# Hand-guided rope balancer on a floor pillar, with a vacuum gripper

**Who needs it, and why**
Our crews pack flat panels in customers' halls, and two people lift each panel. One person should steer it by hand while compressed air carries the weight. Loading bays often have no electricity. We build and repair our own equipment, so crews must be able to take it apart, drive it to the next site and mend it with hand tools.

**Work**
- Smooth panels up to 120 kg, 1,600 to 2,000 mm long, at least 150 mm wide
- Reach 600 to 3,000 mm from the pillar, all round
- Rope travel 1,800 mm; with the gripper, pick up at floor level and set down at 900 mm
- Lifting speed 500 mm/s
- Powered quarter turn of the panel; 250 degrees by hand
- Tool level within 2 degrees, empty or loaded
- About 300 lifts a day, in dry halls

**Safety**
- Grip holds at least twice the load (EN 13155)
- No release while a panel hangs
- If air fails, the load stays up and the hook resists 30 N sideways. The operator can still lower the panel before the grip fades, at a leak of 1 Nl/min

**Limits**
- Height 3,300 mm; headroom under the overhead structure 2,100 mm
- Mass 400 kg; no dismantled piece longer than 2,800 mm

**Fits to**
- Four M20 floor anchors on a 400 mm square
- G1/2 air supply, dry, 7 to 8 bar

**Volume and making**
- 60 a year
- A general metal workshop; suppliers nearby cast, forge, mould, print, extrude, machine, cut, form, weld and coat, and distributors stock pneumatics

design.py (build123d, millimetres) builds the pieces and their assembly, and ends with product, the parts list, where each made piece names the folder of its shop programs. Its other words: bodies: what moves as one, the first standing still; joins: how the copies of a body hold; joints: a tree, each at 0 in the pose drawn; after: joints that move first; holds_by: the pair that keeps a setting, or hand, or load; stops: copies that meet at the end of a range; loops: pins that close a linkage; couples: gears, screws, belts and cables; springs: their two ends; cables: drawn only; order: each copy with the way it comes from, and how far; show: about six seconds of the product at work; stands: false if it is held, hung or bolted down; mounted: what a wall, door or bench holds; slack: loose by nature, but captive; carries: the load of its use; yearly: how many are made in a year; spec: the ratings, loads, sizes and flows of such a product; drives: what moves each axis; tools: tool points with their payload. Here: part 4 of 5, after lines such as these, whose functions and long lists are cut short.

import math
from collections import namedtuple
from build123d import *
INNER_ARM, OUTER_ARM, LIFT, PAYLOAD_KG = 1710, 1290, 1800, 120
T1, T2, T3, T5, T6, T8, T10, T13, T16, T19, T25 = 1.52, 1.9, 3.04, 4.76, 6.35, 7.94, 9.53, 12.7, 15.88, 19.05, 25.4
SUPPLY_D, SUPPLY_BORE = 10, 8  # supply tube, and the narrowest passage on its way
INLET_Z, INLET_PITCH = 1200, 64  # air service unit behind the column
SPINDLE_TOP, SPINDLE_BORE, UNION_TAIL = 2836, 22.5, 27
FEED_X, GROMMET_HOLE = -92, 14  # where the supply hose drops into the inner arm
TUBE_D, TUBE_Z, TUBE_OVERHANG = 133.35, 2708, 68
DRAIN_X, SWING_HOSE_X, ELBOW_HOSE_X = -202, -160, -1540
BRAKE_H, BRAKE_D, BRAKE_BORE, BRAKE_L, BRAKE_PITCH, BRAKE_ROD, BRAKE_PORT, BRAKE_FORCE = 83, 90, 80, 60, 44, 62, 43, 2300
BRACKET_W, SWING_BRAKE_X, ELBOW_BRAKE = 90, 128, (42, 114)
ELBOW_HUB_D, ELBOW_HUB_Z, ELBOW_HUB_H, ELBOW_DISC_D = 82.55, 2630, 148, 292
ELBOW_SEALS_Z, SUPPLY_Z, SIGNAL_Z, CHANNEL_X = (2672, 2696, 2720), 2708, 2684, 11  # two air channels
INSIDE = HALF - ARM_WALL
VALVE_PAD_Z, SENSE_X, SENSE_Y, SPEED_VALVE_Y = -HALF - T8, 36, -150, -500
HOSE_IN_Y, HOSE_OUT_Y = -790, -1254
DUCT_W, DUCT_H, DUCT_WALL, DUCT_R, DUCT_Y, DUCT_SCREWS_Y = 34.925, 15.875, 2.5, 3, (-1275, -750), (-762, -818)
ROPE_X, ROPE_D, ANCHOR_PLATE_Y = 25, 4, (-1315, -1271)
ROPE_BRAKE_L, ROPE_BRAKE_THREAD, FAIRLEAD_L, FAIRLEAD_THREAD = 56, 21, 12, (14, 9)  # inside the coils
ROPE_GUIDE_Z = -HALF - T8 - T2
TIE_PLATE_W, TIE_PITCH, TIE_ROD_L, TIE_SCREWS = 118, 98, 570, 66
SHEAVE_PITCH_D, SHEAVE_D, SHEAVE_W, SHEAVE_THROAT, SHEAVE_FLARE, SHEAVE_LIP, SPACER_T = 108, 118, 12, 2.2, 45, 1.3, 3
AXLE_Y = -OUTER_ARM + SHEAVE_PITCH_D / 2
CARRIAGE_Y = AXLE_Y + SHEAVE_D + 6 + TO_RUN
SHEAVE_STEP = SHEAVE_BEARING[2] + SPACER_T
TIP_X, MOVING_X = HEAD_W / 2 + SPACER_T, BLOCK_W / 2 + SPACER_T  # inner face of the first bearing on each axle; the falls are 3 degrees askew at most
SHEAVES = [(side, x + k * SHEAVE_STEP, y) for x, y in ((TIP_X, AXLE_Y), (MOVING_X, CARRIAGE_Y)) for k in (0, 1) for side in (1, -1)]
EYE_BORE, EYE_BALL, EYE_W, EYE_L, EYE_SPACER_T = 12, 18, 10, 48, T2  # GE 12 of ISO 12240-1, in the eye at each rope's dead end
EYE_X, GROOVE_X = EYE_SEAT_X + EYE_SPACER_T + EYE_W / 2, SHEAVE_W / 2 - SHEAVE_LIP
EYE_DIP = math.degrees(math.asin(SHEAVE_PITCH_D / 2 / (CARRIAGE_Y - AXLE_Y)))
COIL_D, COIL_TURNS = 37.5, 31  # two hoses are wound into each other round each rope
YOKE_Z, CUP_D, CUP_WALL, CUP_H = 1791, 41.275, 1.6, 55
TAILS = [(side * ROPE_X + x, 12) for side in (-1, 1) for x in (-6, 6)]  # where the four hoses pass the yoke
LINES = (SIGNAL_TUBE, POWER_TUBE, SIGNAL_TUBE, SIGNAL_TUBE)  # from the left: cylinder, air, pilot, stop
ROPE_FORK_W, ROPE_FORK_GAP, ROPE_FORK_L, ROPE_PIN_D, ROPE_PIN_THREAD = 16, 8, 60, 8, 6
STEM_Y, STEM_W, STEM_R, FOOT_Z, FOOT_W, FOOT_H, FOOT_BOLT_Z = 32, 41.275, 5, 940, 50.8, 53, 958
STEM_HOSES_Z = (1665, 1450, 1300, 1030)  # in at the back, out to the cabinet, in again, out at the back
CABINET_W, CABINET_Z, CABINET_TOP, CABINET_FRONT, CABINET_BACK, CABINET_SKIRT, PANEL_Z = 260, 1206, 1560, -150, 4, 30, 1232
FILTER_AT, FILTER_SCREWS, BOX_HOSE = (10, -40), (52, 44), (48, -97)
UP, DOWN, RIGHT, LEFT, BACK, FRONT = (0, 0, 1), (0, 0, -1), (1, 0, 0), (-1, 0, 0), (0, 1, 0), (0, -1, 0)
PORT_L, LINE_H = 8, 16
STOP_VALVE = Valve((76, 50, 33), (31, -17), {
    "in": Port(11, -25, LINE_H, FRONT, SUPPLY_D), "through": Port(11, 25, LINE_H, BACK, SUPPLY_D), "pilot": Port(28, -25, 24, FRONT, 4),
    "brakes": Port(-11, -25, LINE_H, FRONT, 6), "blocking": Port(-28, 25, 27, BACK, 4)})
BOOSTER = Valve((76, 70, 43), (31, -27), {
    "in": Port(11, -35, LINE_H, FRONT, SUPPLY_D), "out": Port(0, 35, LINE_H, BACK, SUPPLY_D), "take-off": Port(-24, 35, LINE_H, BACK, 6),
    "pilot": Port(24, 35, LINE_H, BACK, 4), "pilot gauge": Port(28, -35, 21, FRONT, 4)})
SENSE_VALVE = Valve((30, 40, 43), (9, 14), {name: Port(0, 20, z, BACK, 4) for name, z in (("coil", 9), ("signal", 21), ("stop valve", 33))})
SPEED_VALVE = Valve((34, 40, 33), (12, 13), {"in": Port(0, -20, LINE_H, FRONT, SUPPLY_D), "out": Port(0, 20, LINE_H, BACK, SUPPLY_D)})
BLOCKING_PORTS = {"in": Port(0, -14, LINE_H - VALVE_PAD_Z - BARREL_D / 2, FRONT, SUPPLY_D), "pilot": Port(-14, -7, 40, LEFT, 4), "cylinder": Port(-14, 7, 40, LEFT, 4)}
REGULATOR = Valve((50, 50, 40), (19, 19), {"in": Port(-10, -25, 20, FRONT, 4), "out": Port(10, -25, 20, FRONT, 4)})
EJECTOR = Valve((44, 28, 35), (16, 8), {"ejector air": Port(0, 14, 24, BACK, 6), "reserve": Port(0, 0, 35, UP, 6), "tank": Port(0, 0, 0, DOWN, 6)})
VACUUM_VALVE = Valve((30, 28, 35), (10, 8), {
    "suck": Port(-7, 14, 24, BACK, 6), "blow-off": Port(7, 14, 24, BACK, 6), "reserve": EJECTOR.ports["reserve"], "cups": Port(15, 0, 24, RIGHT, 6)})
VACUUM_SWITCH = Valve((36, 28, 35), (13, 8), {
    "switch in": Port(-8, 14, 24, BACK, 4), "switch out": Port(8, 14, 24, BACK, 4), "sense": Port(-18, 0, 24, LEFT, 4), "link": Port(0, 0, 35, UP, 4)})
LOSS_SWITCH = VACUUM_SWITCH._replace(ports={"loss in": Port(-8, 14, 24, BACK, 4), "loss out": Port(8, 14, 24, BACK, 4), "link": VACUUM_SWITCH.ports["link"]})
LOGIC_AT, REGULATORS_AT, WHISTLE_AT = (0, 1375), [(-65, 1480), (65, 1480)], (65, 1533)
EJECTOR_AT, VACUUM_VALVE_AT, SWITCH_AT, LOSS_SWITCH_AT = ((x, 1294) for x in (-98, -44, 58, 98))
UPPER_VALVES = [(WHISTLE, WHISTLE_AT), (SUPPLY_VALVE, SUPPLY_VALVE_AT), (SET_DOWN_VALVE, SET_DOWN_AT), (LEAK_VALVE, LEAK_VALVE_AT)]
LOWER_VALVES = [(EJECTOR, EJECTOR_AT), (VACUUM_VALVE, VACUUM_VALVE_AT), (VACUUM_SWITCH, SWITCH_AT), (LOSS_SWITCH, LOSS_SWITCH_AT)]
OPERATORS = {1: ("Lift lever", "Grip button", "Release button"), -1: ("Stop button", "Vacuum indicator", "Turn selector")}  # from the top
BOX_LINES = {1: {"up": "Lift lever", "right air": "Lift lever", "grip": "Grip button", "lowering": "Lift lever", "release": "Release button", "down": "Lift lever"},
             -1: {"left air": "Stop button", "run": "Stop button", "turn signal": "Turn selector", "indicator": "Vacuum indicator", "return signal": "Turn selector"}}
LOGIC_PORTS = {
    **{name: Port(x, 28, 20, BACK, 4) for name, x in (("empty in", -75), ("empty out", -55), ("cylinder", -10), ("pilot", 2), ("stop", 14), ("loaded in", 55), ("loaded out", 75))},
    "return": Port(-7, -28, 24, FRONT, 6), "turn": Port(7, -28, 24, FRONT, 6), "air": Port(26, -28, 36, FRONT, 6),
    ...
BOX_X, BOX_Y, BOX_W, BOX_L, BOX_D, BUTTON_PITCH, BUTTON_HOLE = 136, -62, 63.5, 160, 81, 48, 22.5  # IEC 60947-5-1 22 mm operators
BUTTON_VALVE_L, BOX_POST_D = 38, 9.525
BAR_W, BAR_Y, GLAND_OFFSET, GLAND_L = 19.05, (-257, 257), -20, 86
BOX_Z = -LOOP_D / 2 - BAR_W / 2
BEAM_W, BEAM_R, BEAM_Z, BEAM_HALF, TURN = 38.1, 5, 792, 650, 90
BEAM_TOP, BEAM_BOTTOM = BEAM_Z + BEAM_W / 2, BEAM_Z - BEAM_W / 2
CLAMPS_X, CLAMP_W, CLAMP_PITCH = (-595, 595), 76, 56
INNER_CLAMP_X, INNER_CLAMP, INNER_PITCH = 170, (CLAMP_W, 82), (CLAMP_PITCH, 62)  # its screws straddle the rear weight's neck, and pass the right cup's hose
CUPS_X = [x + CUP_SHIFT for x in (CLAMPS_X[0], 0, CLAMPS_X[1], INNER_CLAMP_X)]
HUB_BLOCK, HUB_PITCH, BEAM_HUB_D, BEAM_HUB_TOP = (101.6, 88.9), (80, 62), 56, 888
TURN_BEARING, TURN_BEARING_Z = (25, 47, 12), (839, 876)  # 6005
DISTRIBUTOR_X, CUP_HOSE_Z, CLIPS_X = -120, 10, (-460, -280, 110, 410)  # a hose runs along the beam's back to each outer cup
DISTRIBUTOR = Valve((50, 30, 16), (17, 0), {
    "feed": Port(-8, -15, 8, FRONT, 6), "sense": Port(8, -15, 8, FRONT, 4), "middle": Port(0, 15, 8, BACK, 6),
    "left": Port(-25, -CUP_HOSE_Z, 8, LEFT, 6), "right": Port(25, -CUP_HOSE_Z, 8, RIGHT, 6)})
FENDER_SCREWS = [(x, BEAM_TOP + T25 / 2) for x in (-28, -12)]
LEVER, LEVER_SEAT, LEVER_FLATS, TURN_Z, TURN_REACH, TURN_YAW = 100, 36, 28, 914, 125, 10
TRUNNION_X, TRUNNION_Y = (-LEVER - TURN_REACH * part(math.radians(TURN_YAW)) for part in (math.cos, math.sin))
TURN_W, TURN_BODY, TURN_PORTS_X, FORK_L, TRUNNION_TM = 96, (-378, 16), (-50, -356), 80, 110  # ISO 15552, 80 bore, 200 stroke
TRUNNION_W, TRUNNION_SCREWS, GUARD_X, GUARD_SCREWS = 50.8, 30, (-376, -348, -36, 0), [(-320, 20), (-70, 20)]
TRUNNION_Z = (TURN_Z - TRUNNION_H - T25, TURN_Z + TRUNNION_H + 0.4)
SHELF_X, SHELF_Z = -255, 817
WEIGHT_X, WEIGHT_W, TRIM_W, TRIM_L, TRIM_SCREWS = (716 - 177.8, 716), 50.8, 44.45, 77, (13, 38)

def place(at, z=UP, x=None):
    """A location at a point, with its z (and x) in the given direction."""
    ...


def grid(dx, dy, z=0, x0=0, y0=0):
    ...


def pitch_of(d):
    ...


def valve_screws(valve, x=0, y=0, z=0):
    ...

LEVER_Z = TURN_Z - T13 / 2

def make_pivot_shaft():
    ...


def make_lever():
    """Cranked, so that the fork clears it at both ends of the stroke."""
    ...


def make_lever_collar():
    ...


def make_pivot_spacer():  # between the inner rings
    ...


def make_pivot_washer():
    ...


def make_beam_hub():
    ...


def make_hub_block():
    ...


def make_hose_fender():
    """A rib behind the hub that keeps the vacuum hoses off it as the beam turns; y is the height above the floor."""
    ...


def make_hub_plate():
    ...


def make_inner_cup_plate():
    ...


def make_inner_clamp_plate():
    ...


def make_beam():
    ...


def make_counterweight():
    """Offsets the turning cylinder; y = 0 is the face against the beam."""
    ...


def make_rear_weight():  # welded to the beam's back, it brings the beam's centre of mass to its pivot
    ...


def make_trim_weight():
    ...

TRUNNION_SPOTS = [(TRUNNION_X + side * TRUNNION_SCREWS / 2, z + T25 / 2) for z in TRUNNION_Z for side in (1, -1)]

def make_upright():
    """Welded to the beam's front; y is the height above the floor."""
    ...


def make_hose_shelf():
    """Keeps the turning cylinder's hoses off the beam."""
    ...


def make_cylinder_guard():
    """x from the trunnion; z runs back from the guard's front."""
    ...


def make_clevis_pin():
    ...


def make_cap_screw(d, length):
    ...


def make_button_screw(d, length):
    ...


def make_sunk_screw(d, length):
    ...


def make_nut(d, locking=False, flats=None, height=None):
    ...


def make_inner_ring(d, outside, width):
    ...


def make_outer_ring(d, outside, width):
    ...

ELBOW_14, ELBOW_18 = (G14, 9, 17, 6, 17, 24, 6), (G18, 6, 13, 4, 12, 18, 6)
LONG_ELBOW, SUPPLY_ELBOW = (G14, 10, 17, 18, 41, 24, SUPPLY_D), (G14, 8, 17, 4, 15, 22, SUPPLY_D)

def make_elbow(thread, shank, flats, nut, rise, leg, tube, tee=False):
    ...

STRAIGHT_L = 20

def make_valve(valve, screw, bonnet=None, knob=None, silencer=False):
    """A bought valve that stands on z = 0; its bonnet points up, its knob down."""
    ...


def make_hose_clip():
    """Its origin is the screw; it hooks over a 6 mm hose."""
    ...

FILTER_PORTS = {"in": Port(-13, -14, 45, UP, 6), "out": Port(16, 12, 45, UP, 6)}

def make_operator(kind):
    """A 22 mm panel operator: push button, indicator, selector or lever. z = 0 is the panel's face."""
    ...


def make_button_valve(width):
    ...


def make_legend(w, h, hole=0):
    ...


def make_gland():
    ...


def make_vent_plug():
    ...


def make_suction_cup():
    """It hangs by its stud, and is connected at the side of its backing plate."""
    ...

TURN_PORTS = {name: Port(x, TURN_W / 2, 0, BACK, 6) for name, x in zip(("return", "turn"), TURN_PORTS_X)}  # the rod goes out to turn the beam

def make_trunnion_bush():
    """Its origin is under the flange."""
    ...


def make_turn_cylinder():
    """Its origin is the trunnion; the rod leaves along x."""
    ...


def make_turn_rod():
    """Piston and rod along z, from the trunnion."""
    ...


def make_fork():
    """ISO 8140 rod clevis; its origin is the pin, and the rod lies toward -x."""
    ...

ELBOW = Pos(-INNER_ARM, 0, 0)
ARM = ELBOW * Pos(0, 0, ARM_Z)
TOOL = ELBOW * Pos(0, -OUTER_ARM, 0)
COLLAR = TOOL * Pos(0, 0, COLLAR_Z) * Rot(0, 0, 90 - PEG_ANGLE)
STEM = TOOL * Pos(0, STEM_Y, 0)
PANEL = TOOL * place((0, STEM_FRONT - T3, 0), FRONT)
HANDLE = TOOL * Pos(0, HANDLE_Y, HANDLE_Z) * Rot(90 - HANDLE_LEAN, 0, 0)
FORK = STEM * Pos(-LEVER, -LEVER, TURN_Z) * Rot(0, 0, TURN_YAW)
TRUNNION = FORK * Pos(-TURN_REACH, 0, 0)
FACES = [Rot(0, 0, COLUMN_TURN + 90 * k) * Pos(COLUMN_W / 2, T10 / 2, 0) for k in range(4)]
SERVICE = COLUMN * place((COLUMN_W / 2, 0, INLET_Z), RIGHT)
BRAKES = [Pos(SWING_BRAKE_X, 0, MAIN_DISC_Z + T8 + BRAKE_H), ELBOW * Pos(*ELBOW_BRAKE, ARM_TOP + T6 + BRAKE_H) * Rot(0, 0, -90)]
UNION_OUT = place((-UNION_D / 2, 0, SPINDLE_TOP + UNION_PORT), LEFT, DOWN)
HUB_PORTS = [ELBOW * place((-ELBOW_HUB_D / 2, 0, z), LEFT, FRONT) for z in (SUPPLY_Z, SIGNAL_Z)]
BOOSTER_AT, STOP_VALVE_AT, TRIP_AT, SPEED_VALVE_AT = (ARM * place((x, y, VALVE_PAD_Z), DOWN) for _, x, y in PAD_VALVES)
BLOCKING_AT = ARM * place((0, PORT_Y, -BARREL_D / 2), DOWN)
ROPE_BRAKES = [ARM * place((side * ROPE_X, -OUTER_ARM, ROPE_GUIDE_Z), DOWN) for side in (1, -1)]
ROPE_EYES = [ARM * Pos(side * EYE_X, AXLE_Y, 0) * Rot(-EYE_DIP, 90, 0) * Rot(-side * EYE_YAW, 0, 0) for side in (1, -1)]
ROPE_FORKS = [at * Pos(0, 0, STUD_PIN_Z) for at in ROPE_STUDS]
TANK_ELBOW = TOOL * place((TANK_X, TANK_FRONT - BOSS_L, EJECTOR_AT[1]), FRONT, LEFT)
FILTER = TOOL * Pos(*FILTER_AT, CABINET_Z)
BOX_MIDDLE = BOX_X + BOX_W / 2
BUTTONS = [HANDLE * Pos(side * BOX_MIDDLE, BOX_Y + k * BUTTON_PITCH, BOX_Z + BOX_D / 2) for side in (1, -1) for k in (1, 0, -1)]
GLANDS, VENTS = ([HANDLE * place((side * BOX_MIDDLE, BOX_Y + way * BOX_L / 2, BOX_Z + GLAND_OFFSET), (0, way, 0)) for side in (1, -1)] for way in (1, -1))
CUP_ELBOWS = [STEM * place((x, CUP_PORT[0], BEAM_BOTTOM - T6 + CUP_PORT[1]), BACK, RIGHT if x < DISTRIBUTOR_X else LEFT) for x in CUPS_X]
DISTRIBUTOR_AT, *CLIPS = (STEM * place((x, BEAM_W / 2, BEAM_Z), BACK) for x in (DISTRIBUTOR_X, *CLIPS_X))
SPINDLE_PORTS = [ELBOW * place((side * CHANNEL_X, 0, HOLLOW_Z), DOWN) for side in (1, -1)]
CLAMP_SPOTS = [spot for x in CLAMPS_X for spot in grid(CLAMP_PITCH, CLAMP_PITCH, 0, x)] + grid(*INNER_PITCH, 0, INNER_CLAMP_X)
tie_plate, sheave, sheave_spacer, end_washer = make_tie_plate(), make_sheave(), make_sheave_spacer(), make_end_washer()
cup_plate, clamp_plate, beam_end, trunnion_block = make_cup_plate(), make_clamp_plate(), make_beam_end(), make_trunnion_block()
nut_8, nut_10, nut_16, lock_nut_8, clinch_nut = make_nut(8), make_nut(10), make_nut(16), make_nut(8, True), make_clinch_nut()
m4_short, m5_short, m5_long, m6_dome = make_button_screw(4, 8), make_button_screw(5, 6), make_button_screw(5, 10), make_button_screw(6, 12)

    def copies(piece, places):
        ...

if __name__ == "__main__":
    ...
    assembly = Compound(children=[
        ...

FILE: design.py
        BUTTONS[4] * Pos(0, 0, 0.8) * make_operator("indicator"),  # Vacuum indicator-1
        BUTTONS[5] * make_operator("selector"),  # Turn selector-1
        *copies(make_button_valve(30), [at * Pos(0, 0, -T2) for at in BUTTONS[1:4]]),  # Button valve
        BUTTONS[0] * Pos(0, 0, -T2) * make_button_valve(54),  # Triple valve-1
        BUTTONS[5] * Pos(0, 0, -T2) * make_button_valve(44),  # Twin valve-1
        BUTTONS[4] * Pos(0, 0, -T2) * make_button_valve(28),  # Indicator body-1
        *copies(make_legend(32, 11), [BUTTONS[k] * Pos(0, way * 22, 0) for k, way in ((0, 1), (1, 1), (2, 1), (2, -1), (3, 1), (5, -1))]),  # Legend plate
        BUTTONS[4] * make_legend(30, 40, BUTTON_HOLE),  # Indicator plate-1
        *copies(make_gland(), GLANDS),  # Gland
        *copies(make_nut(16, flats=24, height=8), [at * place((0, 0, -T2), DOWN) for at in GLANDS]),  # Gland nut
        *copies(make_vent_plug(), VENTS),  # Vent plug
        # Beam axis
        STEM * make_pivot_shaft(),  # Pivot shaft-1
        STEM * place((-FOOT_W / 2, 0, FOOT_BOLT_Z), LEFT) * make_cap_screw(10, 65),  # Foot screw-1
        STEM * place((FOOT_W / 2, 0, FOOT_BOLT_Z), RIGHT) * make_nut(10, True),  # Foot nut-1
        STEM * Pos(0, 0, LEVER_Z) * make_lever(),  # Lever-1
        STEM * Pos(0, 0, BEAM_HUB_TOP) * make_lever_collar(),  # Lever collar-1
        *copies(make_inner_ring(*TURN_BEARING), [STEM * Pos(0, 0, z) for z in TURN_BEARING_Z]),  # Turn inner ring
        *copies(make_outer_ring(*TURN_BEARING), [STEM * Pos(0, 0, z) for z in TURN_BEARING_Z]),  # Turn outer ring
        STEM * Pos(0, 0, TURN_BEARING_Z[0] + TURN_BEARING[2]) * make_pivot_spacer(),  # Pivot spacer-1
        STEM * Pos(0, 0, TURN_BEARING_Z[0] - T5) * make_pivot_washer(),  # Pivot washer-1
        STEM * place((0, 0, TURN_BEARING_Z[0] - T5), DOWN) * make_nut(16, True),  # Pivot nut-1
        STEM * Pos(0, 0, BEAM_TOP) * make_beam_hub(),  # Beam hub-1
        STEM * Pos(0, 0, BEAM_TOP) * make_hub_block(),  # Hub block-1
        STEM * place((0, HUB_BLOCK[1] / 2 + T3, 0), FRONT) * make_hose_fender(),  # Hose fender-1
        *copies(m5_long, [STEM * place((x, HUB_BLOCK[1] / 2 + T3, z), BACK) for x, z in FENDER_SCREWS]),  # Fender screw
        STEM * Pos(0, 0, BEAM_BOTTOM - T6) * make_hub_plate(),  # Hub plate-1
        *copies(make_cap_screw(10, 80), [STEM * Pos(at) for at in grid(*HUB_PITCH, BEAM_TOP + T25)]),  # Hub screw
        *copies(nut_10, [STEM * place(at, DOWN) for at in grid(*HUB_PITCH, BEAM_BOTTOM - T6)]),  # Hub nut
        # Beam and cups
        STEM * Pos(0, 0, BEAM_Z) * make_beam(),  # Beam-1
        *copies(beam_end, [STEM * place((x, 0, BEAM_Z), RIGHT) for x in (-BEAM_HALF - T6, BEAM_HALF)]),  # Beam end
        *copies(clamp_plate, [STEM * Pos(x, 0, BEAM_TOP) for x in CLAMPS_X]),  # Clamp plate
        *copies(cup_plate, [STEM * Pos(x, 0, BEAM_BOTTOM - T6) for x in CLAMPS_X]),  # Cup plate
        STEM * Pos(INNER_CLAMP_X, 0, BEAM_TOP) * make_inner_clamp_plate(),  # Inner clamp plate-1
        STEM * Pos(INNER_CLAMP_X, 0, BEAM_BOTTOM - T6) * make_inner_cup_plate(),  # Inner cup plate-1
        *copies(make_cap_screw(8, 60), [STEM * Pos(x, y, BEAM_TOP + T6) for x, y, _ in CLAMP_SPOTS]),  # Clamp screw
        *copies(nut_8, [STEM * place((x, y, BEAM_BOTTOM - T6), DOWN) for x, y, _ in CLAMP_SPOTS]),  # Clamp nut
        *copies(make_suction_cup(), [STEM * Pos(x, 0, BEAM_BOTTOM - T6) for x in CUPS_X]),  # Suction cup
        *copies(make_elbow(*ELBOW_18), [CUP_ELBOWS[0], *CUP_ELBOWS[2:]]),  # Cup elbow
        CUP_ELBOWS[1] * make_elbow(*ELBOW_18, tee=True),  # Cup tee-1
        DISTRIBUTOR_AT * make_valve(DISTRIBUTOR, 4),  # Distributor-1
        *copies(make_cap_screw(4, 20), [DISTRIBUTOR_AT * Pos(at) for at in valve_screws(DISTRIBUTOR, z=DISTRIBUTOR.size[2])]),  # Distributor screw
        *copies(make_hose_clip(), CLIPS),  # Hose clip
        *copies(make_button_screw(4, 6), [at * Pos(0, 0, 1.2) for at in CLIPS]),  # Clip screw
        STEM * Pos(0, -BEAM_W / 2, BEAM_BOTTOM) * make_counterweight(),  # Counterweight-1
        STEM * Pos(0, 0, BEAM_BOTTOM + BEAM_R) * make_rear_weight(),  # Rear weight-1
        STEM * Pos(WEIGHT_X[1] - TRIM_W / 2, -BEAM_W / 2 - WEIGHT_W, BEAM_TOP) * make_trim_weight(),  # Trim weight-1
        *copies(make_sunk_screw(8, 40), [STEM * Pos(WEIGHT_X[1] - TRIM_W / 2, y - BEAM_W / 2 - WEIGHT_W, BEAM_TOP + T25 - 0.04) for y in TRIM_SCREWS]),  # Trim screw
        # Turning cylinder
        STEM * place((0, -BEAM_W / 2, 0), FRONT) * make_upright(),  # Upright-1
        STEM * Pos(SHELF_X, -BEAM_W / 2, SHELF_Z) * make_hose_shelf(),  # Hose shelf-1
        *copies(trunnion_block, [STEM * Pos(TRUNNION_X, TRUNNION_Y, z) for z in TRUNNION_Z]),  # Trunnion block
        *copies(make_trunnion_bush(), [STEM * place((TRUNNION_X, TRUNNION_Y, z), way) for z, way in ((TRUNNION_Z[0] + T25, UP), (TRUNNION_Z[1], DOWN))]),  # Trunnion bush
        *copies(make_cap_screw(8, 25), [STEM * place((x, -BEAM_W / 2, z), BACK) for x, z in TRUNNION_SPOTS]),  # Trunnion screw
        TRUNNION * make_turn_cylinder(),  # Turn cylinder-1
        TRUNNION * place((0, 0, 0), RIGHT) * make_turn_rod(),  # Turn rod-1
        TRUNNION * place((0, -TURN_W / 2 - T1, 0), BACK) * make_cylinder_guard(),  # Cylinder guard-1
        *copies(make_button_screw(5, 8), [TRUNNION * place((x, y, side * (TURN_W / 2 + T1)), (0, 0, side)) for side in (1, -1) for x, y in GUARD_SCREWS]),  # Guard screw
        FORK * place((-FORK_L, 0, 0), LEFT) * make_nut(20, flats=30, height=10),  # Fork nut-1
        FORK * make_fork(),  # Fork-1
        FORK * Pos(0, 0, 20) * make_clevis_pin(),  # Clevis pin-1
        FORK * place((0, 0, -20.3), DOWN) * end_washer,  # End washer-3
        FORK * place((0, 0, -20.3 - T1), DOWN) * m6_dome,  # Axle screw-3
    ])


# ---------------------------------------------------------------- product
BLUE, GREY, ZINC, STEEL, ALLOY = "#0996d2 paint", "#d6d7d8 paint", "zinc steel", "steel", "aluminium"
S235, S355, DC01, C45, FREE = "mild steel S235", "structural steel S355", "steel DC01", "steel C45", "free-cutting steel 11SMnPb30"
AL, AL_SHEET, INOX, CRMO = "aluminium 6061-T6", "aluminium 5052-H32", "stainless steel 304", "alloy steel 42CrMo4"
POM, BRONZE, NBR = "acetal (POM)", "phosphor bronze", "rubber NBR"


def made(material, finish, *names):
    return {name: {"folder": name.lower().replace(" ", "_"), "material": material, "finish": finish} for name in names}


def standard(size, *names):
    return {name: {"bought": size, **({"finish": ZINC} if size.startswith("ISO") else {})} for name in names}


def unit(name, finish, material, grams, *threads, **more):
    return {"bought": name, "finish": finish, "material": material, "grams": grams, **({"threads": list(threads)} if threads else {}), **more}


def thread(male, d, start, end, pitch=None, at=(0, 0)):
    return {"male": male, "d": d, "pitch": pitch or pitch_of(d), "from": [*at, start], "to": [*at, end]}


def fitting(name, d, shank, grams):
    return unit(name, "chrome", "brass", grams, thread(True, d, 0, -shank))


def operator(name, finish):
    return unit(name + ", 22 mm", finish, "PA6", 25, thread(True, 22, 0, -12, 1.5))


def n(name, *numbers):
    """Copies by number; one number alone means the first so many."""
    return [f"{name}-{k}" for k in (range(1, numbers[0] + 1) if len(numbers) == 1 else numbers)]


def one(*names):
    return [f"{name}-1" for name in names]


def two(*names):
    return [copy for name in names for copy in n(name, 2)]


def point(frame, *at):
    return [round(v, 2) for v in (frame * Pos(*at)).position]


def toward(frame, way):
    return [round(v, 4) for v in (frame * Pos(*way)).position - frame.position]


def hose(d, finish, *legs, radius=None):
    """A hose through corners, each leg as (body, corner, ...); it leaves and arrives along its first and last straight."""
    corners = [(leg[0], Vector(*at)) for leg in legs for at in leg[1:]]
    ways = [(b[1] - a[1]).normalized() for a, b in zip(corners, corners[1:])]
    through = [(*corners[0], ways[0])]
    for (body, at), before, after in zip(corners[1:], ways, ways[1:]):
        back = (radius or 4 * d) * math.tan(math.radians(before.get_angle(after)) / 2)
        through += [(body, at - before * back, before), (body, at + after * back, after)] if back > 0.1 else [(body, at, after)]
    through.append((*corners[-1], ways[-1]))
    return {"d": d, "finish": finish, "through": [[body, [round(v, 2) for v in at], [round(v, 4) for v in way]] for body, at, way in through]}


def points(frame, *spots):
    return [point(frame, *at) for at in spots]


def port(frame, ports, name, lead=0):
    """The mouth of a port, or a point so far in front of it."""
    return point(frame, *(Vector(ports[name][:3]) + Vector(ports[name].way) * (PORT_L + lead)))


def leg(frame, elbow, lead=0, side=1):
    """The mouth of an elbow fitting, or a point so far in front of it."""
    return point(frame, side * (elbow[5] + lead), 0, elbow[4])

def rope_exit(side):
    return point(ROPE_BRAKES[side < 0], 0, 0, ROPE_BRAKE_L + FAIRLEAD_L)


def rope(side):
    """From its eye on the tip axle: round the outer moving sheave, the fixed one, the inner moving one and the tip sheave, down to its fork on the yoke."""
    r, eye = SHEAVE_PITCH_D / 2, ROPE_EYES[side < 0]
    through = [["outer arm", point(eye, 0, EYE_L, 0), toward(eye, BACK)]]
    for body, x, y, angles in (("carriage", MOVING_X + SHEAVE_STEP, CARRIAGE_Y, (-90 - EYE_DIP, *range(-45, 91, 45))),
                               ("outer arm", TIP_X + SHEAVE_STEP, AXLE_Y, range(90, 271, 45)),
                               ("carriage", MOVING_X, CARRIAGE_Y, range(-90, 91, 45)), ("outer arm", TIP_X, AXLE_Y, range(90, 181, 45))):
        for a in map(math.radians, angles):
            through.append([body, point(ARM, side * (x + GROOVE_X), y + r * math.cos(a), r * math.sin(a)), [0, round(-math.sin(a), 4), round(math.cos(a), 4)]])
    through.append(["outer arm", rope_exit(side), list(DOWN)])
    through.append([f"{HANDS[side < 0]} fork", point(ROPE_FORKS[side < 0], 0, 0, ROPE_FORK_L), list(DOWN)])
    return {"d": ROPE_D, "finish": STEEL, "through": through}


AIR, SUCTION, HANDS = "#1238b0 plastic", "black plastic", ("right", "left")
LOGIC, EJECTOR_ON, VACUUM_VALVE_ON, SWITCH_ON, LOSS_SWITCH_ON = (PANEL * Pos(*at, 0) for at in (LOGIC_AT, EJECTOR_AT, VACUUM_VALVE_AT, SWITCH_AT, LOSS_SWITCH_AT))
VALVE_Z, VALVE_BACK = VALVE_PAD_Z - LINE_H, BOX_Z + BOX_D / 2 - T2 - BUTTON_VALVE_L
LANES, SIDE_LANE, DUCT_Z, SHEATH_Z = (-7.5, -2.2, 3.1, 7.5), 46, DUCT_H / 2 - INSIDE, 1305  # the lines to the tool lie side by side
CORES = ((-3, 0), (-1.5, 2.6), (-1.5, -2.6), (1.5, 2.6), (1.5, -2.6), (3, 0))  # in a box's sheath, in the order of BOX_LINES: outward, and toward the buttons


def logic(name, lead=0):
    return port(LOGIC, LOGIC_PORTS, name, lead)


def booster(name, lead=0):
    return port(BOOSTER_AT, BOOSTER.ports, name, lead)


def stop_valve(name, lead=0):
    return port(STOP_VALVE_AT, STOP_VALVE.ports, name, lead)


def blocking(name, lead=0):
    return port(BLOCKING_AT, BLOCKING_PORTS, name, lead)


def sense(name, *lanes):
    """Out of a port of the trip valve, and along the housing's side as far as these y."""
    z = VALVE_PAD_Z - SENSE_VALVE.ports[name].z
    return [*(port(TRIP_AT, SENSE_VALVE.ports, name, lead) for lead in (0, 14)), *points(ARM, *((SIDE_LANE, y, z) for y in lanes))]


def distributor(name, lead=0):
    return port(DISTRIBUTOR_AT, DISTRIBUTOR.ports, name, lead)


def bridge(d, name, *ends):
    """A loop between the ports of this name on top of two valves, each given with its place."""
    (a, at_a), (b, at_b) = ends
    return hose(d, SUCTION, ("tool", port(at_a, a.ports, name), port(at_a, a.ports, name, 5 * d), port(at_b, b.ports, name, 5 * d), port(at_b, b.ports, name)))


def round_hub(k, elbow, side, y):
    """From a fitting behind the elbow's hub, and forward past the hub at this y."""
    z = (SUPPLY_Z, SIGNAL_Z)[k]
    return [leg(HUB_PORTS[k], elbow, side=side), *points(ELBOW, (-ELBOW_HUB_D / 2 - elbow[4], y, z), (50, y, z))]


def coil_feed(k, *start):
    """Along the housing, in through the arm's floor, along the duct and out to the top of a coil."""
    d, lane = LINES[k], LANES[k]
    end, top = (-ROPE_X, ROPE_X)[k // 2] + (-1, 1)[k % 2] * (COIL_D - d) / 2, ROPE_GUIDE_Z - d / 2
    spread = [(end, HOSE_OUT_Y - 12, top)] if abs(end) > ROPE_X else []
    return hose(d, AIR, ("outer arm", *start, *points(
        ARM, (lane, -730, VALVE_Z), (lane, HOSE_IN_Y + 12, VALVE_Z), (lane, HOSE_IN_Y - 4, DUCT_Z), (lane, HOSE_OUT_Y + 4, DUCT_Z),
        (lane, HOSE_OUT_Y - 7, top), *spread, (end, -OUTER_ARM, top))), radius=3 * d + 0.2)


def coil_tail(k, height, end):
    """From the foot of a coil, in a loop behind the swivel that is slack for its whole range, down the stem and into the cabinet."""
    d, lane, loop, low, (top_in, upper, _, _) = LINES[k], LANES[k], 34 + 8 * k, YOKE_Z - 20, STEM_HOSES_Z
    return hose(d, AIR, ("yoke", *points(TOOL, (*TAILS[k], YOKE_Z + T5), (*TAILS[k], low))),
                ("tool", *points(TOOL, (loop, 145, low), (loop, 145, top_in), (lane, 88 - 3 * k, top_in), (lane, STEM_Y, top_in), (lane, STEM_Y, upper)),
                 point(PANEL, lane, upper, height), end), radius=3 * d + 0.5)


def down_stem(x, rise, y, reach):
    """From in front of the panel through its lower grommet, down the stem at this y, and out at the back; rise is the height in both grommets."""
    enter, leave = (z + rise for z in STEM_HOSES_Z[2:])
    return [point(PANEL, x, enter, 24), *points(STEM, (x, y, enter), (x, y, leave), (x, reach, leave))]


def cup_hose(k, name, way):
    """From the distributor along the beam's back to an outer cup."""
    y, z = BEAM_W / 2 + 3.1, BEAM_Z + CUP_HOSE_Z
    return hose(6, SUCTION, ("beam", distributor(name), distributor(name, 6), *points(STEM, (DISTRIBUTOR_X + 62 * way, y, z), (CUPS_X[k] - 130 * way, y, z)),
                             leg(CUP_ELBOWS[k], ELBOW_18, 14), leg(CUP_ELBOWS[k], ELBOW_18)))


def box_hose(side):
    """A sheath round the pilot cores of a button box."""
    x, y, low = side * BOX_HOSE[0], BOX_HOSE[1], CABINET_Z - 40
    return hose(10, SUCTION, ("tool", *points(TOOL, (x, y, SHEATH_Z), (x, y, low), (side * 80, -190, low), (side * BOX_MIDDLE, -290, 1222)),
                              *points(GLANDS[side < 0], (0, 0, GLAND_L + 42), (0, 0, -10))), radius=31)


def cabinet_core(side, name, dx, dz):
    """One core of a box's hose, from the sheath's end to its own port."""
    x, y = side * (BOX_HOSE[0] + dx), BOX_HOSE[1] - dz
    return hose(3, AIR, ("tool", *points(TOOL, (x, y, SHEATH_Z), (x, y, SHEATH_Z + 12), (LOGIC_PORTS[name].x, y, LOGIC_AT[1])), logic(name)), radius=9.5)


def operator_y(side, name):
    return BOX_Y + (1 - OPERATORS[side].index(name)) * BUTTON_PITCH


def pilot_core(side, name, dx, dz):
    """The same core in the box, from the gland to its own port in the back of its operator's valve."""
    start, end = (side * (BOX_MIDDLE + spread * dx) for spread in (1, 4))
    y, z = operator_y(side, BOX_LINES[side][name]), BOX_Z + GLAND_OFFSET + dz
    return hose(3, AIR, ("tool", *points(HANDLE, (start, BOX_Y + BOX_L / 2 - 11, z), (end, y, z), (end, y, VALVE_BACK))), radius=9.5)


def air_link(side, name, dx):
    """Passes air on from a box's top valve to the valve of this operator."""
    x, a, b = side * (BOX_MIDDLE + dx), BOX_Y + BUTTON_PITCH - 8, operator_y(side, name) + 8
    return hose(3, AIR, ("tool", *points(HANDLE, (x, a, VALVE_BACK), (x, a, VALVE_BACK - 14), (x, b, VALVE_BACK - 14), (x, b, VALVE_BACK))), radius=9.5)


# Supply: dry air at 7 to 8 bar, 600 Nl/min at full lifting speed, from the G1/2 inlet of the check valve. There is no electric rail, motor or board.
# Supply line (10 x 8, it loses 0.4 bar): service unit, column, swing union, inner arm, elbow channel 1, the stop valve's base, booster. Steel pipe
#   goes on through the speed valve to the blocking valve in the cylinder's port.
# Coils: air (6 x 4) from the booster's take-off through the filter to the logic block; the pilot and the stop line back up; and the cylinder line, which
#   leaves the blocking valve on its cylinder side through a 1.2 mm restrictor, so that a cut one lets the load sink at only 60 mm/s.
# Lift: the logic block sends up the pressure of the empty or the loaded regulator, and the booster fills and vents the rod side to it. With friction it
#   takes 2.1 bar for the empty tool, 4.7 for 120 kg on the ropes, and 6.7 for 120 kg on the cups. The lever's up valve adds a bias. Its down valve ramps
#   the pilot to 1.4 bar; the speed valve then meters the air out, so that any load sinks at 0.35 m/s and keeps its own pressure in the cylinder.
# Stop: only air in the stop line holds the stop valve open. The line runs through the stop button, the supply valve (shut under a pressure that still
#   holds the load: 5.5 bar for 120 kg on the ropes, 6.5 for 120 kg on the cups), the leak valve (shut by a flow of 20 Nl/min into the pilot coil), its
#   coil and the trip valve (shut by a pilot under 1 bar).
#   When it vents, the blocking valve shuts the cylinder both ways, and elbow channel 2 vents, so that the springs apply both brakes.
# Lowering without air: while the stop line is empty, a spring in the logic block opens the cylinder line to the lever's third valve. The lever, held
#   down, vents it with no supply: 45 mm/s, 24 s from the top to the floor, where the vacuum lasts 78 s at a leak of 1 Nl/min. It empties the cylinder too.
# Beam turn: a 5/3 valve in the logic block feeds the cylinder at 3 bar, throttled to 4 s a stroke. Its selector gets air only through the stop
#   button, so that a stop centres the valve and vents both ends.
# Grip: the ejector keeps the tank's 2.54 litres at -88 kPa behind its check valve. The vacuum valve, which stays where it was put without air, joins the
#   tank to the 0.29 litres of hoses and cups: -79 kPa within a second. It shuts the tank off before the blow-off opens.
# Two switches read the cups through a hose of their own. From -76 kPa, where the cups hold 3140 N, the vacuum switch sets the logic block's memory to the
#   loaded pressure. If it drops out, the memory and the balance stay: the whistle sounds from its own reservoir, and the lever can only lower. Only the loss
#   switch, at -20 kPa, resets the memory to the empty pressure; 120 kg has left the cups by -28 kPa.
# Lost load: whatever the valves do, the rope brakes grip once the ropes run in at 0.8 m/s, and the tool rises 65 mm in all.
# Release takes two actions and a load that is down: the release button gets air only from the lever's down valve, and the logic block passes it only
#   after the set-down valve has read 1 to 1.7 bar in the cylinder line for 0.5 s. That is less than the empty tool needs, so it can't be while a load hangs.
#   The set-down valve gets its air from the stop line, so it can't report while the lever's third valve vents the cylinder line and makes it read low.
CABLES = [
    rope(1), rope(-1),
    # Supply and brakes
    hose(SUPPLY_D, AIR, ("frame", point(SERVICE, 0, 0, -PORT_L), (0, 0, INLET_Z), (0, 0, SPINDLE_TOP - UNION_TAIL - STRAIGHT_L))),
    hose(SUPPLY_D, AIR, ("inner arm", *round_hub(0, SUPPLY_ELBOW, 1, -53), point(ELBOW, 220, 0, SUPPLY_Z), (FEED_X, 0, SUPPLY_Z), leg(UNION_OUT, LONG_ELBOW)), radius=30.5),
    hose(6, AIR, ("inner arm", *round_hub(1, ELBOW_18, 1, -47), *points(ELBOW, (300, 20, SIGNAL_Z), (420, 20, TUBE_Z)), (SWING_HOSE_X, 20, TUBE_Z),
                  (SWING_HOSE_X, 100, TUBE_Z), *points(BRAKES[0], (0, 100, -BRAKE_PORT), (0, BRAKE_D / 2 + PORT_L, -BRAKE_PORT)))),
    hose(6, AIR, ("inner arm", *round_hub(1, ELBOW_18, -1, 47), point(ELBOW, 110, 20, TUBE_Z), (ELBOW_HOSE_X, 20, TUBE_Z), (ELBOW_HOSE_X, ELBOW_BRAKE[1], TUBE_Z),
                  *points(BRAKES[1], (0, 72, -BRAKE_PORT), (0, BRAKE_D / 2 + PORT_L, -BRAKE_PORT)))),
    *(hose(d, AIR, ("outer arm", point(at, 0, 0, STRAIGHT_L), *points(ARM, (x, 0, -112), (x, -110, -112), (x, -200, VALVE_Z)), stop_valve(name)))
      for at, d, x, name in zip(SPINDLE_PORTS, (SUPPLY_D, 6), (CHANNEL_X, -CHANNEL_X), ("in", "brakes"))),
    # Valves under the outer arm
    hose(SUPPLY_D, AIR, ("outer arm", stop_valve("through"), booster("in"))),
    hose(SUPPLY_D, ZINC, ("outer arm", booster("out"), port(SPEED_VALVE_AT, SPEED_VALVE.ports, "in"))),
    hose(SUPPLY_D, ZINC, ("outer arm", port(SPEED_VALVE_AT, SPEED_VALVE.ports, "out"), blocking("in"))),
    hose(4, AIR, ("outer arm", stop_valve("blocking"), stop_valve("blocking", 11), point(ARM, -SIDE_LANE, -345, -100), blocking("pilot", SIDE_LANE - 22), blocking("pilot"))),
    hose(4, AIR, ("outer arm", *sense("signal", -225, -318), booster("pilot gauge", 16), booster("pilot gauge"))),
    hose(4, AIR, ("outer arm", *sense("stop valve"), stop_valve("pilot", 14), stop_valve("pilot"))),
    # The four lines to the tool
    coil_feed(0, blocking("cylinder"), blocking("cylinder", 16), point(ARM, -38, -620, -100)), coil_feed(1, booster("take-off"), booster("take-off", 160)),
    coil_feed(2, booster("pilot"), booster("pilot", 160)), coil_feed(3, *sense("coil", -225, -620)),
    coil_tail(0, 20, logic("cylinder")), coil_tail(1, 62, port(FILTER, FILTER_PORTS, "in")), coil_tail(2, 20, logic("pilot")), coil_tail(3, 20, logic("stop")),
    # Cabinet
    hose(6, AIR, ("tool", port(FILTER, FILTER_PORTS, "out"), logic("air"))),
    *(hose(4, AIR, ("tool", logic(f"{name} {way}"), port(PANEL * Pos(*at, 0), REGULATOR.ports, way)))
      for name, at in zip(("empty", "loaded"), REGULATORS_AT) for way in REGULATOR.ports),
    *(hose(LOGIC_PORTS[name].tube, AIR, ("tool", logic(name), port(PANEL * Pos(*at, 0), valve.ports, name)))
      for valve, at in UPPER_VALVES + LOWER_VALVES for name in valve.ports if name in LOGIC_PORTS),
    bridge(6, "reserve", (EJECTOR, EJECTOR_ON), (VACUUM_VALVE, VACUUM_VALVE_ON)), bridge(4, "link", (VACUUM_SWITCH, SWITCH_ON), (LOSS_SWITCH, LOSS_SWITCH_ON)),
    hose(6, SUCTION, ("tool", *(port(EJECTOR_ON, EJECTOR.ports, "tank", lead) for lead in (0, 30)), leg(TANK_ELBOW, ELBOW_14, 35), leg(TANK_ELBOW, ELBOW_14))),
    # Button boxes; the grip button is fed from the lever's inlet, the release button from its down valve, and the selector from the stop button's outlet
    box_hose(1), box_hose(-1),
    *(part(side, name, *core) for part in (cabinet_core, pilot_core) for side, names in BOX_LINES.items() for name, core in zip(names, CORES)),
    air_link(1, "Grip button", -10), air_link(1, "Release button", 10), air_link(-1, "Turn selector", 10),
    # Beam
    *(hose(d, SUCTION, ("tool", start, *down_stem(x, -6, -2, 70)), ("beam", point(STEM, x - 20, 70, 895), distributor(name, 35), distributor(name)), radius=18)
      for d, start, x, name in ((6, port(VACUUM_VALVE_ON, VACUUM_VALVE.ports, "cups"), -3, "feed"), (4, port(SWITCH_ON, VACUUM_SWITCH.ports, "sense"), 6, "sense"))),
    *(hose(6, AIR, ("tool", logic(name), *down_stem(LOGIC_PORTS[name].x, 1.5, 6, 95 + 15 * k)),
           ("turn cylinder", point(STEM, -60, 95 + 15 * k, TURN_Z + 10), port(TRUNNION, TURN_PORTS, name, 60 - 32 * k), port(TRUNNION, TURN_PORTS, name)), radius=18)
      for k, name in enumerate(TURN_PORTS)),
    cup_hose(0, "left", -1), cup_hose(2, "right", 1),
    hose(6, SUCTION, ("beam", distributor("middle"), distributor("middle", 21), leg(CUP_ELBOWS[1], ELBOW_18, 26), leg(CUP_ELBOWS[1], ELBOW_18)), radius=18),
    hose(6, SUCTION, ("beam", leg(CUP_ELBOWS[1], ELBOW_18, side=-1), leg(CUP_ELBOWS[3], ELBOW_18))),  # on from the middle cup's tee to the fourth cup
]


def put(names, way=None, travel=100, **more):
    return {"put": [names] if isinstance(names, str) else names, **({"from": list(way), "travel": travel} if way else {}), **more}


def group(name, *steps):
    return {"group": name, "steps": list(steps)}


def pairs(first, others, how):
    return [[first, other, how] for other in others]


def rings(inner, outer, k):
    return [f"{inner}-{k}", f"{outer}-{k}"]


def sheave_set(k):
    """A bearing pressed into its sheave."""
    side = SHEAVES[k - 1][0]
    return group(f"sheave {k}", put(f"Sheave-{k}"), put(rings("Sheave inner ring", "Sheave outer ring", k), (side, 0, 0), 30))


def brake_set(k):
    """It is held open with air while it is fitted."""
    return group(f"brake {k}", put(rings("Brake cylinder", "Brake piston", k)),
                 group(f"pad {k}", put(f"Brake pad-{k}"), put(f"Brake lining-{k}", DOWN, 30)), put(f"@pad {k}", DOWN, 30),
                 put(f"Pad washer-{k}", DOWN, 40), put(f"Pad screw-{k}", DOWN, 40), put(f"Pad guide-{k}", DOWN, 40),
                 put(n("Pad guide screw", *range(4 * k - 3, 4 * k + 1)), DOWN, 50))


def sheave_pair(first, way):
    """An inner and an outer sheave go on one end of their axle, each behind its spacer."""
    return [step for k in (first, first + 2) for step in (put(f"Sheave spacer-{k}", way), sheave_set(k), put(f"@sheave {k}", way))]


def box_set(k, side, valves, legends):
    inward = (side, 0, 0)
    return group(f"box {k}", put(f"Button box-{k}"), put(n("Box post", 2 * k - 1, 2 * k), inward, 70), put(f"Gland-{k}", ALONG, 40),
                 put(f"Gland nut-{k}", path=[toward(HANDLE, (0, -10, 0)), [70 * side, 0, 0]]), put(f"Vent plug-{k}", [-v for v in ALONG], 30), put(legends, OUT, 20),
                 put(valves, inward, 70), put(one(*OPERATORS[side]), OUT, 40))


OUT, ALONG, STROKE_WAY = toward(HANDLE, UP), toward(HANDLE, BACK), toward(TRUNNION, RIGHT)
RADIAL = [toward(face, RIGHT) for face in FACES]
SIDES = ((1, RIGHT), (2, LEFT))
CABINET_VALVES = one("Logic block", "Ejector", "Vacuum valve", "Vacuum switch", "Loss switch", "Whistle", "Supply valve", "Set-down valve", "Leak valve")

# Each weldment is welded, bored and painted before anything is fitted to it. The ropes are reeved on the bench, before the lift unit goes into the arm.
# The lower main cone is pressed on its spindle, and the upper cones go in last; they are listed with their cups
ORDER = [
    put("Base plate-1"), put("Column-1", UP), *(put(f"Gusset-{k + 1}", way, 300) for k, way in enumerate(RADIAL)),
    put("Top flange-1", UP), *(put(f"Rib-{k + 1}", way, 150) for k, way in enumerate(RADIAL)),
    put("Service unit-1", RADIAL[0], 300), put(n("Service screw", 2), RADIAL[0], 300), put("Check valve-1", RADIAL[1]),
    group("pivot", put("Pivot flange-1"), put("Pivot collar-1", UP), put("Main spindle-1", UP),
          group("disc", put("Main ring-1"), put("Main disc-1", DOWN), put(n("Disc screw", 6), UP)), put("@disc", UP, 280)),
    put("@pivot", UP),
    *(put(f"{name}-{first + k}", path=[[0, 0, rise], [150 * way[0], 150 * way[1], 0]])
      for name, first, rise in (("Flange bolt", 1, -80), ("Flange washer", 1, 35), ("Flange nut", 1, 32), ("Flange nut", 5, 17)) for k, way in enumerate(RADIAL)),
    group("inner arm", put("Inner arm-1"), put("Main hub-1", RIGHT, 150), put("Elbow hub-1", UP, 180), put(n("Hose guide", 4), UP),
          put("Hub lug-1", UP), put("Hub lug-2", DOWN), put("Swing bracket-1", RIGHT), put("Elbow bracket-1", BACK),
          put(one("Main cone", "Main cup"), DOWN), put("Main seal-1", DOWN), put(one("Top cone", "Top cup"), UP),
          put(n("Elbow O-ring", 3), UP, 130), put(rings("Elbow cone", "Elbow cup", 1), DOWN), put("Elbow seal-1", DOWN), put(rings("Elbow cone", "Elbow cup", 2), UP),
          put(one("Supply elbow", "Brake tee"), LEFT), put("Grommet-1", UP), put(n("Grommet", 2, 3), BACK), put("Drain plug-1", DOWN),
          put("Dome-1", LEFT), put("Dome screw-1", BACK)),
    put("@inner arm", UP, 280), put("Bearing shield-1", UP), put("Main lock nut-1", UP),
    group("union", put("Union stem-1"), put("Union inlet-1", DOWN), put(n("Union O-ring", 2), UP), put("Union body-1", UP), put("Union washer-1", UP),
          put("Top plug-1", UP)),
    put("@union", UP), put("Union strap-1", FRONT), put("Strap screw-1", FRONT), put("Strap screw-2", LEFT), put("Union outlet-1", LEFT),
    brake_set(1), put("@brake 1", RIGHT, 150), put(n("Brake screw", 4), UP),
    group("outer arm", put("Outer arm-1"), put("Arm floor-1", DOWN), put("Rear plate-1", BACK), put("Valve pad-1", DOWN), put("Anchor plate-1", DOWN),
          put("Elbow socket-1", DOWN, 170), put("Elbow disc-1", UP),
          group("elbow spindle", put("Elbow spindle-1"), put("Supply fitting-1", DOWN, 170), put("Spindle fitting-1", DOWN, 170)),
          put("@elbow spindle", DOWN, 300), put(n("Spindle screw", 4), DOWN), put("Elbow ring-1", UP, 150),
          group("lift unit", put("Tie plate-2"), put(n("Tie rod", 4), FRONT), put(n("Tie nut", 5, 6, 7, 8), BACK),
                group("rear cap", put("Rear cap-1"), put("Rear seal-1", FRONT, 40)), put("@rear cap", FRONT, 600), put("Barrel-1", FRONT, 600),
                group("piston", put("Piston-1"), put("Piston seal-1", FRONT, 40), put("Guide band-1", in_place="wound"), put("Piston O-ring-1", FRONT, 40),
                      put("Buffer-1", FRONT, 40), put("Buffer-2", BACK, 40), put("Piston rod-1", FRONT), put("Piston screw-1", BACK)),
                put("@piston", FRONT, 480),
                group("front cap", put("Front cap-1"), put("Rod bush-1", FRONT, 40), put("Rod seal-1", BACK, 40), put("Cap seal-1", BACK, 40)),
                put("@front cap", FRONT, 200),
                group("guide", put("Tie plate-1"), put(n("Guide bar", 2), FRONT), put(n("Bar screw", 2), BACK)),
                put("@guide", FRONT, 200), put(n("Tie nut", 4), FRONT, 700),
                group("carriage", put("Carriage block-1"), put("Guide shoe-1", BACK), put(n("Shoe screw", 2), BACK)),
                put("@carriage", FRONT, 560), put("Carriage screw-1", FRONT, 560), put("Carriage axle-1", RIGHT, 140),
                put("Head block-1", FRONT), put(n("Head screw", 2), FRONT), put("Tip axle-1", RIGHT, 140),
                *(step for k, way in SIDES for step in (
                    *sheave_pair(4 + k, way), put(f"End washer-{k}", way), put(f"Axle screw-{k}", way),
                    *sheave_pair(k, way), put(f"Eye spacer-{k}", way), put(rings("Eye ball", "Rope eye", k), way)))),
          put("@lift unit", FRONT, 1420), *(put(f"{name}-{k}", way) for k, way in SIDES for name in ("Axle cap", "Axle cap screw")), put(n("Tie screw", 4), DOWN),
          put("Hose duct-1", FRONT, 600), put(n("Duct screw", 2), DOWN), put(one("Blocking valve") + n("Wide grommet", 2), DOWN),
          put(one("Booster", "Stop valve", "Trip valve", "Speed valve"), DOWN), put(two("Booster screw", "Sense valve screw") + n("Stop valve screw", 4), DOWN, 150),
          put("Rope guide-1", DOWN), put(n("Rope brake", 2), DOWN), put(n("Rope brake nut", 2), path=[[0, 0, 9], [0, -60, 0]]),
          put(n("Fairlead", 2), DOWN),
          put("Nose cover-1", FRONT), put(n("Nose screw", 3), RIGHT), put(n("Nose screw", 4, 5, 6), LEFT),
          group("housing", put("Housing belly-1"), put("Housing side-1", RIGHT), put("Housing side-2", LEFT)), put("@housing", DOWN, 200),
          put(n("Housing screw", 3), RIGHT), put(n("Housing screw", 4, 5, 6), LEFT)),
    put("@outer arm", DOWN, 200), put("Elbow shim-1", UP), put("End plate-1", UP), put(n("End screw", 3), UP),
    group("cap", put("Hub cap-1"), put("Cap O-ring-1", DOWN, 30)), put("@cap", UP),
    brake_set(2), put("@brake 2", BACK, 150), put(n("Brake screw", 5, 6, 7, 8), UP),
    put(n("Coiled hose", 3) + one("Power coil"), DOWN),
    group("tool", put("Stem-1"), put("Hanger pad-1", UP), put("Hanger web-1", FRONT), put("Stem foot-1", DOWN), put("Hanger plate-1", FRONT),
          put("Hanger arm-1", FRONT), put("Hinge barrel-1", FRONT), put("Reach tube-1", FRONT), put("Rear grip plate-1", OUT), put("Tail tube-1", BACK), put("Tube plug-1", BACK),
          group("tank", put("Tank-1"), put("Tank end-1", UP), put("Tank end-2", DOWN), put("Tank boss-1", FRONT), put("Tank arm-1", FRONT)),
          put("@tank", BACK, 200), put("Tank elbow-1", FRONT, 60), put(n("Rivet nut", 2), FRONT, 200),
          group("panel", put("Valve panel-1"), put(n("Clinch nut", 24), BACK, 20), put(n("Clinch nut", 25, 26), LEFT, 20), put("Cabinet floor-1", DOWN),
                put(n("Floor screw", 2), FRONT, 200), put("Filter-1", path=[[0, 0, 64], [0, -150, 0]]), put(two("Filter screw", "Floor grommet"), DOWN),
                put(CABINET_VALVES, FRONT), put(n("Logic screw", 10) + n("Ejector screw", 8), FRONT, 150)),
          put("@panel", path=[[0, -10, 0], [250, 0, 0]]), put(n("Panel screw", 2), FRONT, 200), put(n("Regulator", 2), FRONT), put(n("Regulator screw", 4), FRONT, 150),
          put(n("Panel grommet", 2), FRONT, 200), put(n("Wide grommet", 3, 4), BACK, 300),
          group("handlebar", put("Spine-1"), put("Handlebar-1", RIGHT), put("Handlebar-2", LEFT), put(n("Box bar", 2), [-v for v in OUT]),
                put("Box lid-1", LEFT, 40), put("Box lid-2", RIGHT, 40),
                box_set(1, 1, ["Triple valve-1", *n("Button valve", 2)], n("Legend plate", 4)), put("@box 1", OUT, 150),
                box_set(2, -1, ["Button valve-3", "Indicator body-1", "Twin valve-1"], n("Legend plate", 5, 6) + one("Indicator plate")), put("@box 2", OUT, 150),
                put(n("Box screw", 2), RIGHT, 140), put(n("Box screw", 3, 4), LEFT, 140)),
          put("@handlebar", OUT, 200), put("Front grip plate-1", OUT), put(n("Grip screw", 4), OUT),
          group("cover", put("Cabinet cover-1"), put(n("Clinch nut", 27, 28), UP, 20), put(n("Hinge knuckle", 2), UP),
                put(n("Knuckle screw", 2), path=[[0, 0, -15], [0, 120, 0]])),
          put("@cover", path=[[0, -148, 0], [0, 0, 550]]), put("Hinge screw-1", LEFT, 220), put("Hinge nut-1", RIGHT),
          put(n("Cover screw", 2), RIGHT), put(n("Cover screw", 3, 4), DOWN),
          group("gripper",
                group("beam pivot", put("Hub block-1"), put("Beam hub-1", DOWN), put(n("Hub screw", 4), UP), put(rings("Turn inner ring", "Turn outer ring", 1), DOWN),
                      put("Pivot spacer-1", UP), put(rings("Turn inner ring", "Turn outer ring", 2), UP), put("Lever collar-1", UP), put("Lever-1", UP),
                      put("Pivot shaft-1", UP, 130), put("Pivot washer-1", DOWN), put("Pivot nut-1", DOWN), put("Hose fender-1", BACK), put(n("Fender screw", 2), BACK)),
                put("Beam-1"), put("Beam end-1", LEFT), put("Beam end-2", RIGHT), put("Upright-1", FRONT), put("Hose shelf-1", LEFT), put("Rear weight-1", BACK),
                put(one("Distributor") + n("Hose clip", 4), BACK, 40), put(n("Distributor screw", 2) + n("Clip screw", 4), BACK, 40),
                put("@beam pivot", UP), put("Hub plate-1", DOWN), put(n("Hub nut", 4), DOWN),
                put("Counterweight-1", FRONT), put("Trim weight-1", UP), put(n("Trim screw", 2), UP), put(n("Clamp plate", 2) + one("Inner clamp plate"), UP),
                put(n("Cup plate", 2) + one("Inner cup plate"), DOWN),
                put(n("Clamp screw", 12), UP), put(n("Clamp nut", 12), DOWN), put(n("Suction cup", 4), DOWN), put(n("Cup elbow", 3) + one("Cup tee"), BACK),
                group("turn drive", put(one("Turn cylinder", "Turn rod")), put("Cylinder guard-1", toward(TRUNNION, FRONT)),
                      put(n("Guard screw", 2), UP), put(n("Guard screw", 3, 4), DOWN),
                      put("Fork nut-1", STROKE_WAY), put("Fork-1", STROKE_WAY),
                      *(step for k, way, back in ((1, DOWN, UP), (2, UP, DOWN)) for step in (
                          group(f"support {k}", put(f"Trunnion block-{k}"), put(f"Trunnion bush-{k}", back, 40)), put(f"@support {k}", way)))),
                put("@turn drive", FRONT, 200), put(n("Trunnion screw", 4), BACK, 150), put("Clevis pin-1", UP), put("End washer-3", DOWN), put("Axle screw-3", DOWN)),
          put("@gripper", DOWN), put("Foot screw-1", LEFT), put("Foot nut-1", RIGHT),
          group("swivel", put("Swivel plate-1"), put("Swivel bush-1", UP), put(one("Thrust shaft ring", "Thrust housing ring"), DOWN), put("Swivel pin-1", DOWN, 120),
                put("Stop collar-1", UP), put("Collar screw-1", toward(COLLAR, BACK)), put("Stop screw-1", UP), put("Stop block-1", FRONT),
                put(n("Block screw", 2), DOWN)),
          put("@swivel", UP), put(n("Swivel screw", 4), UP)),
    group("yoke", put("Yoke plate-1"), put("Yoke lug-1", DOWN), put(n("Coil cup", 2), UP), put(n("Hose bush", 4), DOWN),
          *(step for k in (1, 2) for step in (
              group(f"rope end {k}", put(f"Rope stud-{k}"), put(f"Rope fork-{k}", UP), put(f"Rope pin-{k}", RIGHT, 40)),
              put(f"@rope end {k}", UP), put(f"Rope lock nut-{k}", DOWN)))),
    put("@yoke", DOWN), put("@tool", DOWN), put("Cross screw-1", FRONT), put("Cross nut-1", BACK),
]

BRAKE_UNIT = f"spring-applied, air-released clamping cylinder {BRAKE_BORE}x10, {BRAKE_FORCE} N"
EYE_UNIT = "swaged eye terminal for 4 mm wire rope, with a maintenance-free spherical plain bearing GE 12"
PIECES = {
    **made(S235, BLUE, "Base plate", "Column", "Gusset", "Top flange", "Rib", "Yoke plate", "Coil cup", "Yoke lug", "Stop block", "Hanger pad", "Stem", "Stem foot",
           "Hanger web", "Hanger plate", "Hanger arm", "Hinge barrel", "Reach tube", "Tail tube", "Rear grip plate", "Spine", "Tank arm", "Tank", "Tank end", "Tank boss"),
    **made(S355, BLUE, "Lever"),
    **made(AL_SHEET, BLUE, "Valve panel", "Cabinet cover", "Button box", "Box lid", "Cylinder guard", "Front grip plate"),
    **made(AL, BLUE, "Box post"),
    **made(S355, GREY, "Pivot flange", "Pivot collar", "Main hub", "Inner arm", "Elbow hub", "Elbow socket", "Outer arm", "Arm floor", "Anchor plate", "Swivel plate"),
    **made(CRMO, GREY, "Main spindle"),
    **made(CRMO, "blackened steel", "Elbow spindle"),
    **made(S235, GREY, "Hose guide", "Hub lug", "Swing bracket", "Elbow bracket", "Rear plate", "Valve pad", "Union strap"),
    **made(DC01, GREY, "Housing belly", "Housing side", "Nose cover", "Rope guide"),
    **made(AL, GREY, "Dome"),
    **made(S355, STEEL, "Main disc", "Elbow disc"),  # left bare for the brake linings; the elbow's is masked while its arm is painted
    **made(S355, ZINC, "End plate"),

    **made(S235, ZINC, "Bearing shield", "Union washer", "Pivot washer", "Tie plate", "Carriage block", "Head block", "End washer", "Eye spacer", "Hub plate",
           "Cup plate", "Clamp plate", "Inner cup plate", "Inner clamp plate", "Beam", "Beam end", "Counterweight", "Rear weight", "Trim weight", "Upright", "Hose shelf"),
    **made(S235, "blackened steel", "Hose duct", "Hose fender"),
    **made(FREE, ZINC, "Sheave spacer", "Stop collar", "Hinge knuckle", "Lever collar", "Pivot spacer", "Beam hub", "Brake pad"),
    **made(C45, ZINC, "Tip axle", "Axle cap", "Carriage axle", "Rope stud", "Swivel pin", "Pivot shaft", "Clevis pin"),
    **made(C45, "blackened steel", "Union stem", "Main ring", "Elbow ring"),
    **made(AL, ALLOY, "Union body", "Front cap", "Rear cap", "Piston", "Hub block", "Trunnion block", "Pad guide"),
    **made(AL_SHEET, ALLOY, "Cabinet floor"),
    **made(INOX, "stainless steel", "Barrel", "Handlebar", "Box bar"),
    **made("hardened shaft steel", "chrome", "Piston rod", "Guide bar"),
    **made(BRONZE, "bronze", "Rod bush", "Swivel bush"),
    **made(POM, "#d6d7d8 plastic", "Hub cap"),
    **made(POM, "white plastic", "Sheave", "Guide shoe", "Fairlead"),
    **made(NBR, "black rubber", "Buffer"),
    **standard("ISO4017 M16x75", "Flange bolt"), **standard("ISO4017 M16x12", "Drain plug"), **standard(f"ROD M8x{TIE_ROD_L}", "Tie rod"),
    **standard("ISO7089 M16", "Flange washer"), **standard("ISO7089 M6", "Pad washer"), **standard("ISO4026 M6x20", "Collar screw"),
    **standard("ISO4032 M16", "Flange nut"), **standard("ISO4032 M10", "Hub nut"), **standard("ISO4032 M8", "Tie nut", "Clamp nut"),
    **standard("ISO7040 M16", "Pivot nut"), **standard("ISO7040 M10", "Foot nut"), **standard("ISO7040 M8", "Cross nut", "Hinge nut", "Rope lock nut"),
    **standard("CLINCH M4", "Clinch nut"),
    **standard("ISO4035 M12x1", "Rope brake nut"), **standard("ISO4035 M16x1.5", "Gland nut"), **standard("ISO4035 M20x1.5", "Fork nut"),
    **standard("ISO4762 M4x16", "Box screw"), **standard("ISO4762 M4x20", "Distributor screw"),
    **standard("ISO4762 M4x40", "Ejector screw"), **standard("ISO4762 M4x45", "Regulator screw"),
    **standard("ISO4762 M4x55", "Logic screw"), **standard("ISO4762 M5x20", "Shoe screw"), **standard("ISO4762 M5x40", "Stop valve screw"),
    **standard("ISO4762 M5x50", "Booster screw", "Sense valve screw"), **standard("ISO4762 M6x16", "Pad screw"), **standard("ISO4762 M6x20", "Brake screw", "Swivel screw", "Spindle screw"),
    **standard("ISO4762 M6x40", "Grip screw"), **standard("ISO4762 M6x60", "Service screw"), **standard("ISO4762 M8x10", "Stop screw"),
    **standard("ISO4762 M8x25", "Trunnion screw", "End screw"), **standard("ISO4762 M8x30", "Cross screw"), **standard("ISO4762 M8x60", "Clamp screw"),
    **standard("ISO4762 M8x55", "Head screw"), **standard("ISO4762 M8x130", "Hinge screw"), **standard("ISO4762 M10x65", "Foot screw"), **standard("ISO4762 M10x80", "Hub screw"),
    **standard("ISO4762 M12x30", "Piston screw"), **standard("ISO4762 M12x40", "Carriage screw"),
    **standard("ISO7380 M4x8", "Floor screw", "Cover screw"), **standard("ISO7380 M4x10", "Filter screw"), **standard("ISO7380 M5x6", "Housing screw", "Nose screw"),
    **standard("ISO7380 M5x8", "Guard screw"), **standard("ISO7380 M5x10", "Tie screw", "Knuckle screw", "Fender screw"),
    **standard("ISO7380 M5x12", "Strap screw"), **standard("ISO7380 M5x16", "Dome screw"),
    **standard("ISO7380 M4x6", "Duct screw", "Clip screw"), **standard("ISO7380 M6x12", "Axle screw"), **standard("ISO7380 M6x16", "Panel screw", "Axle cap screw"),
    **standard("ISO10642 M4x16", "Block screw"), **standard("ISO10642 M5x25", "Pad guide screw"), **standard("ISO10642 M8x25", "Bar screw"),
    **standard("ISO10642 M6x20", "Disc screw"), **standard("ISO10642 M8x40", "Trim screw"),
    **standard("BEARING 6003", "Sheave inner ring", "Sheave outer ring"), **standard("BEARING 6005", "Turn inner ring", "Turn outer ring"),
    **standard("ORING 35x3", "Union O-ring"), **standard("ORING 49x3", "Elbow O-ring"), **standard("ORING 68x2", "Cap O-ring"),
    **standard("ORING 18.2x2.5", "Piston O-ring"), **standard("ORING 112x3", "Cap seal"), **standard("ORING 114x2", "Rear seal"),
    "Piston seal": unit("low-friction pneumatic U-cup 4 1/4 x 4 5/8 in, NBR, packed with PTFE grease", "black rubber", NBR, 7),
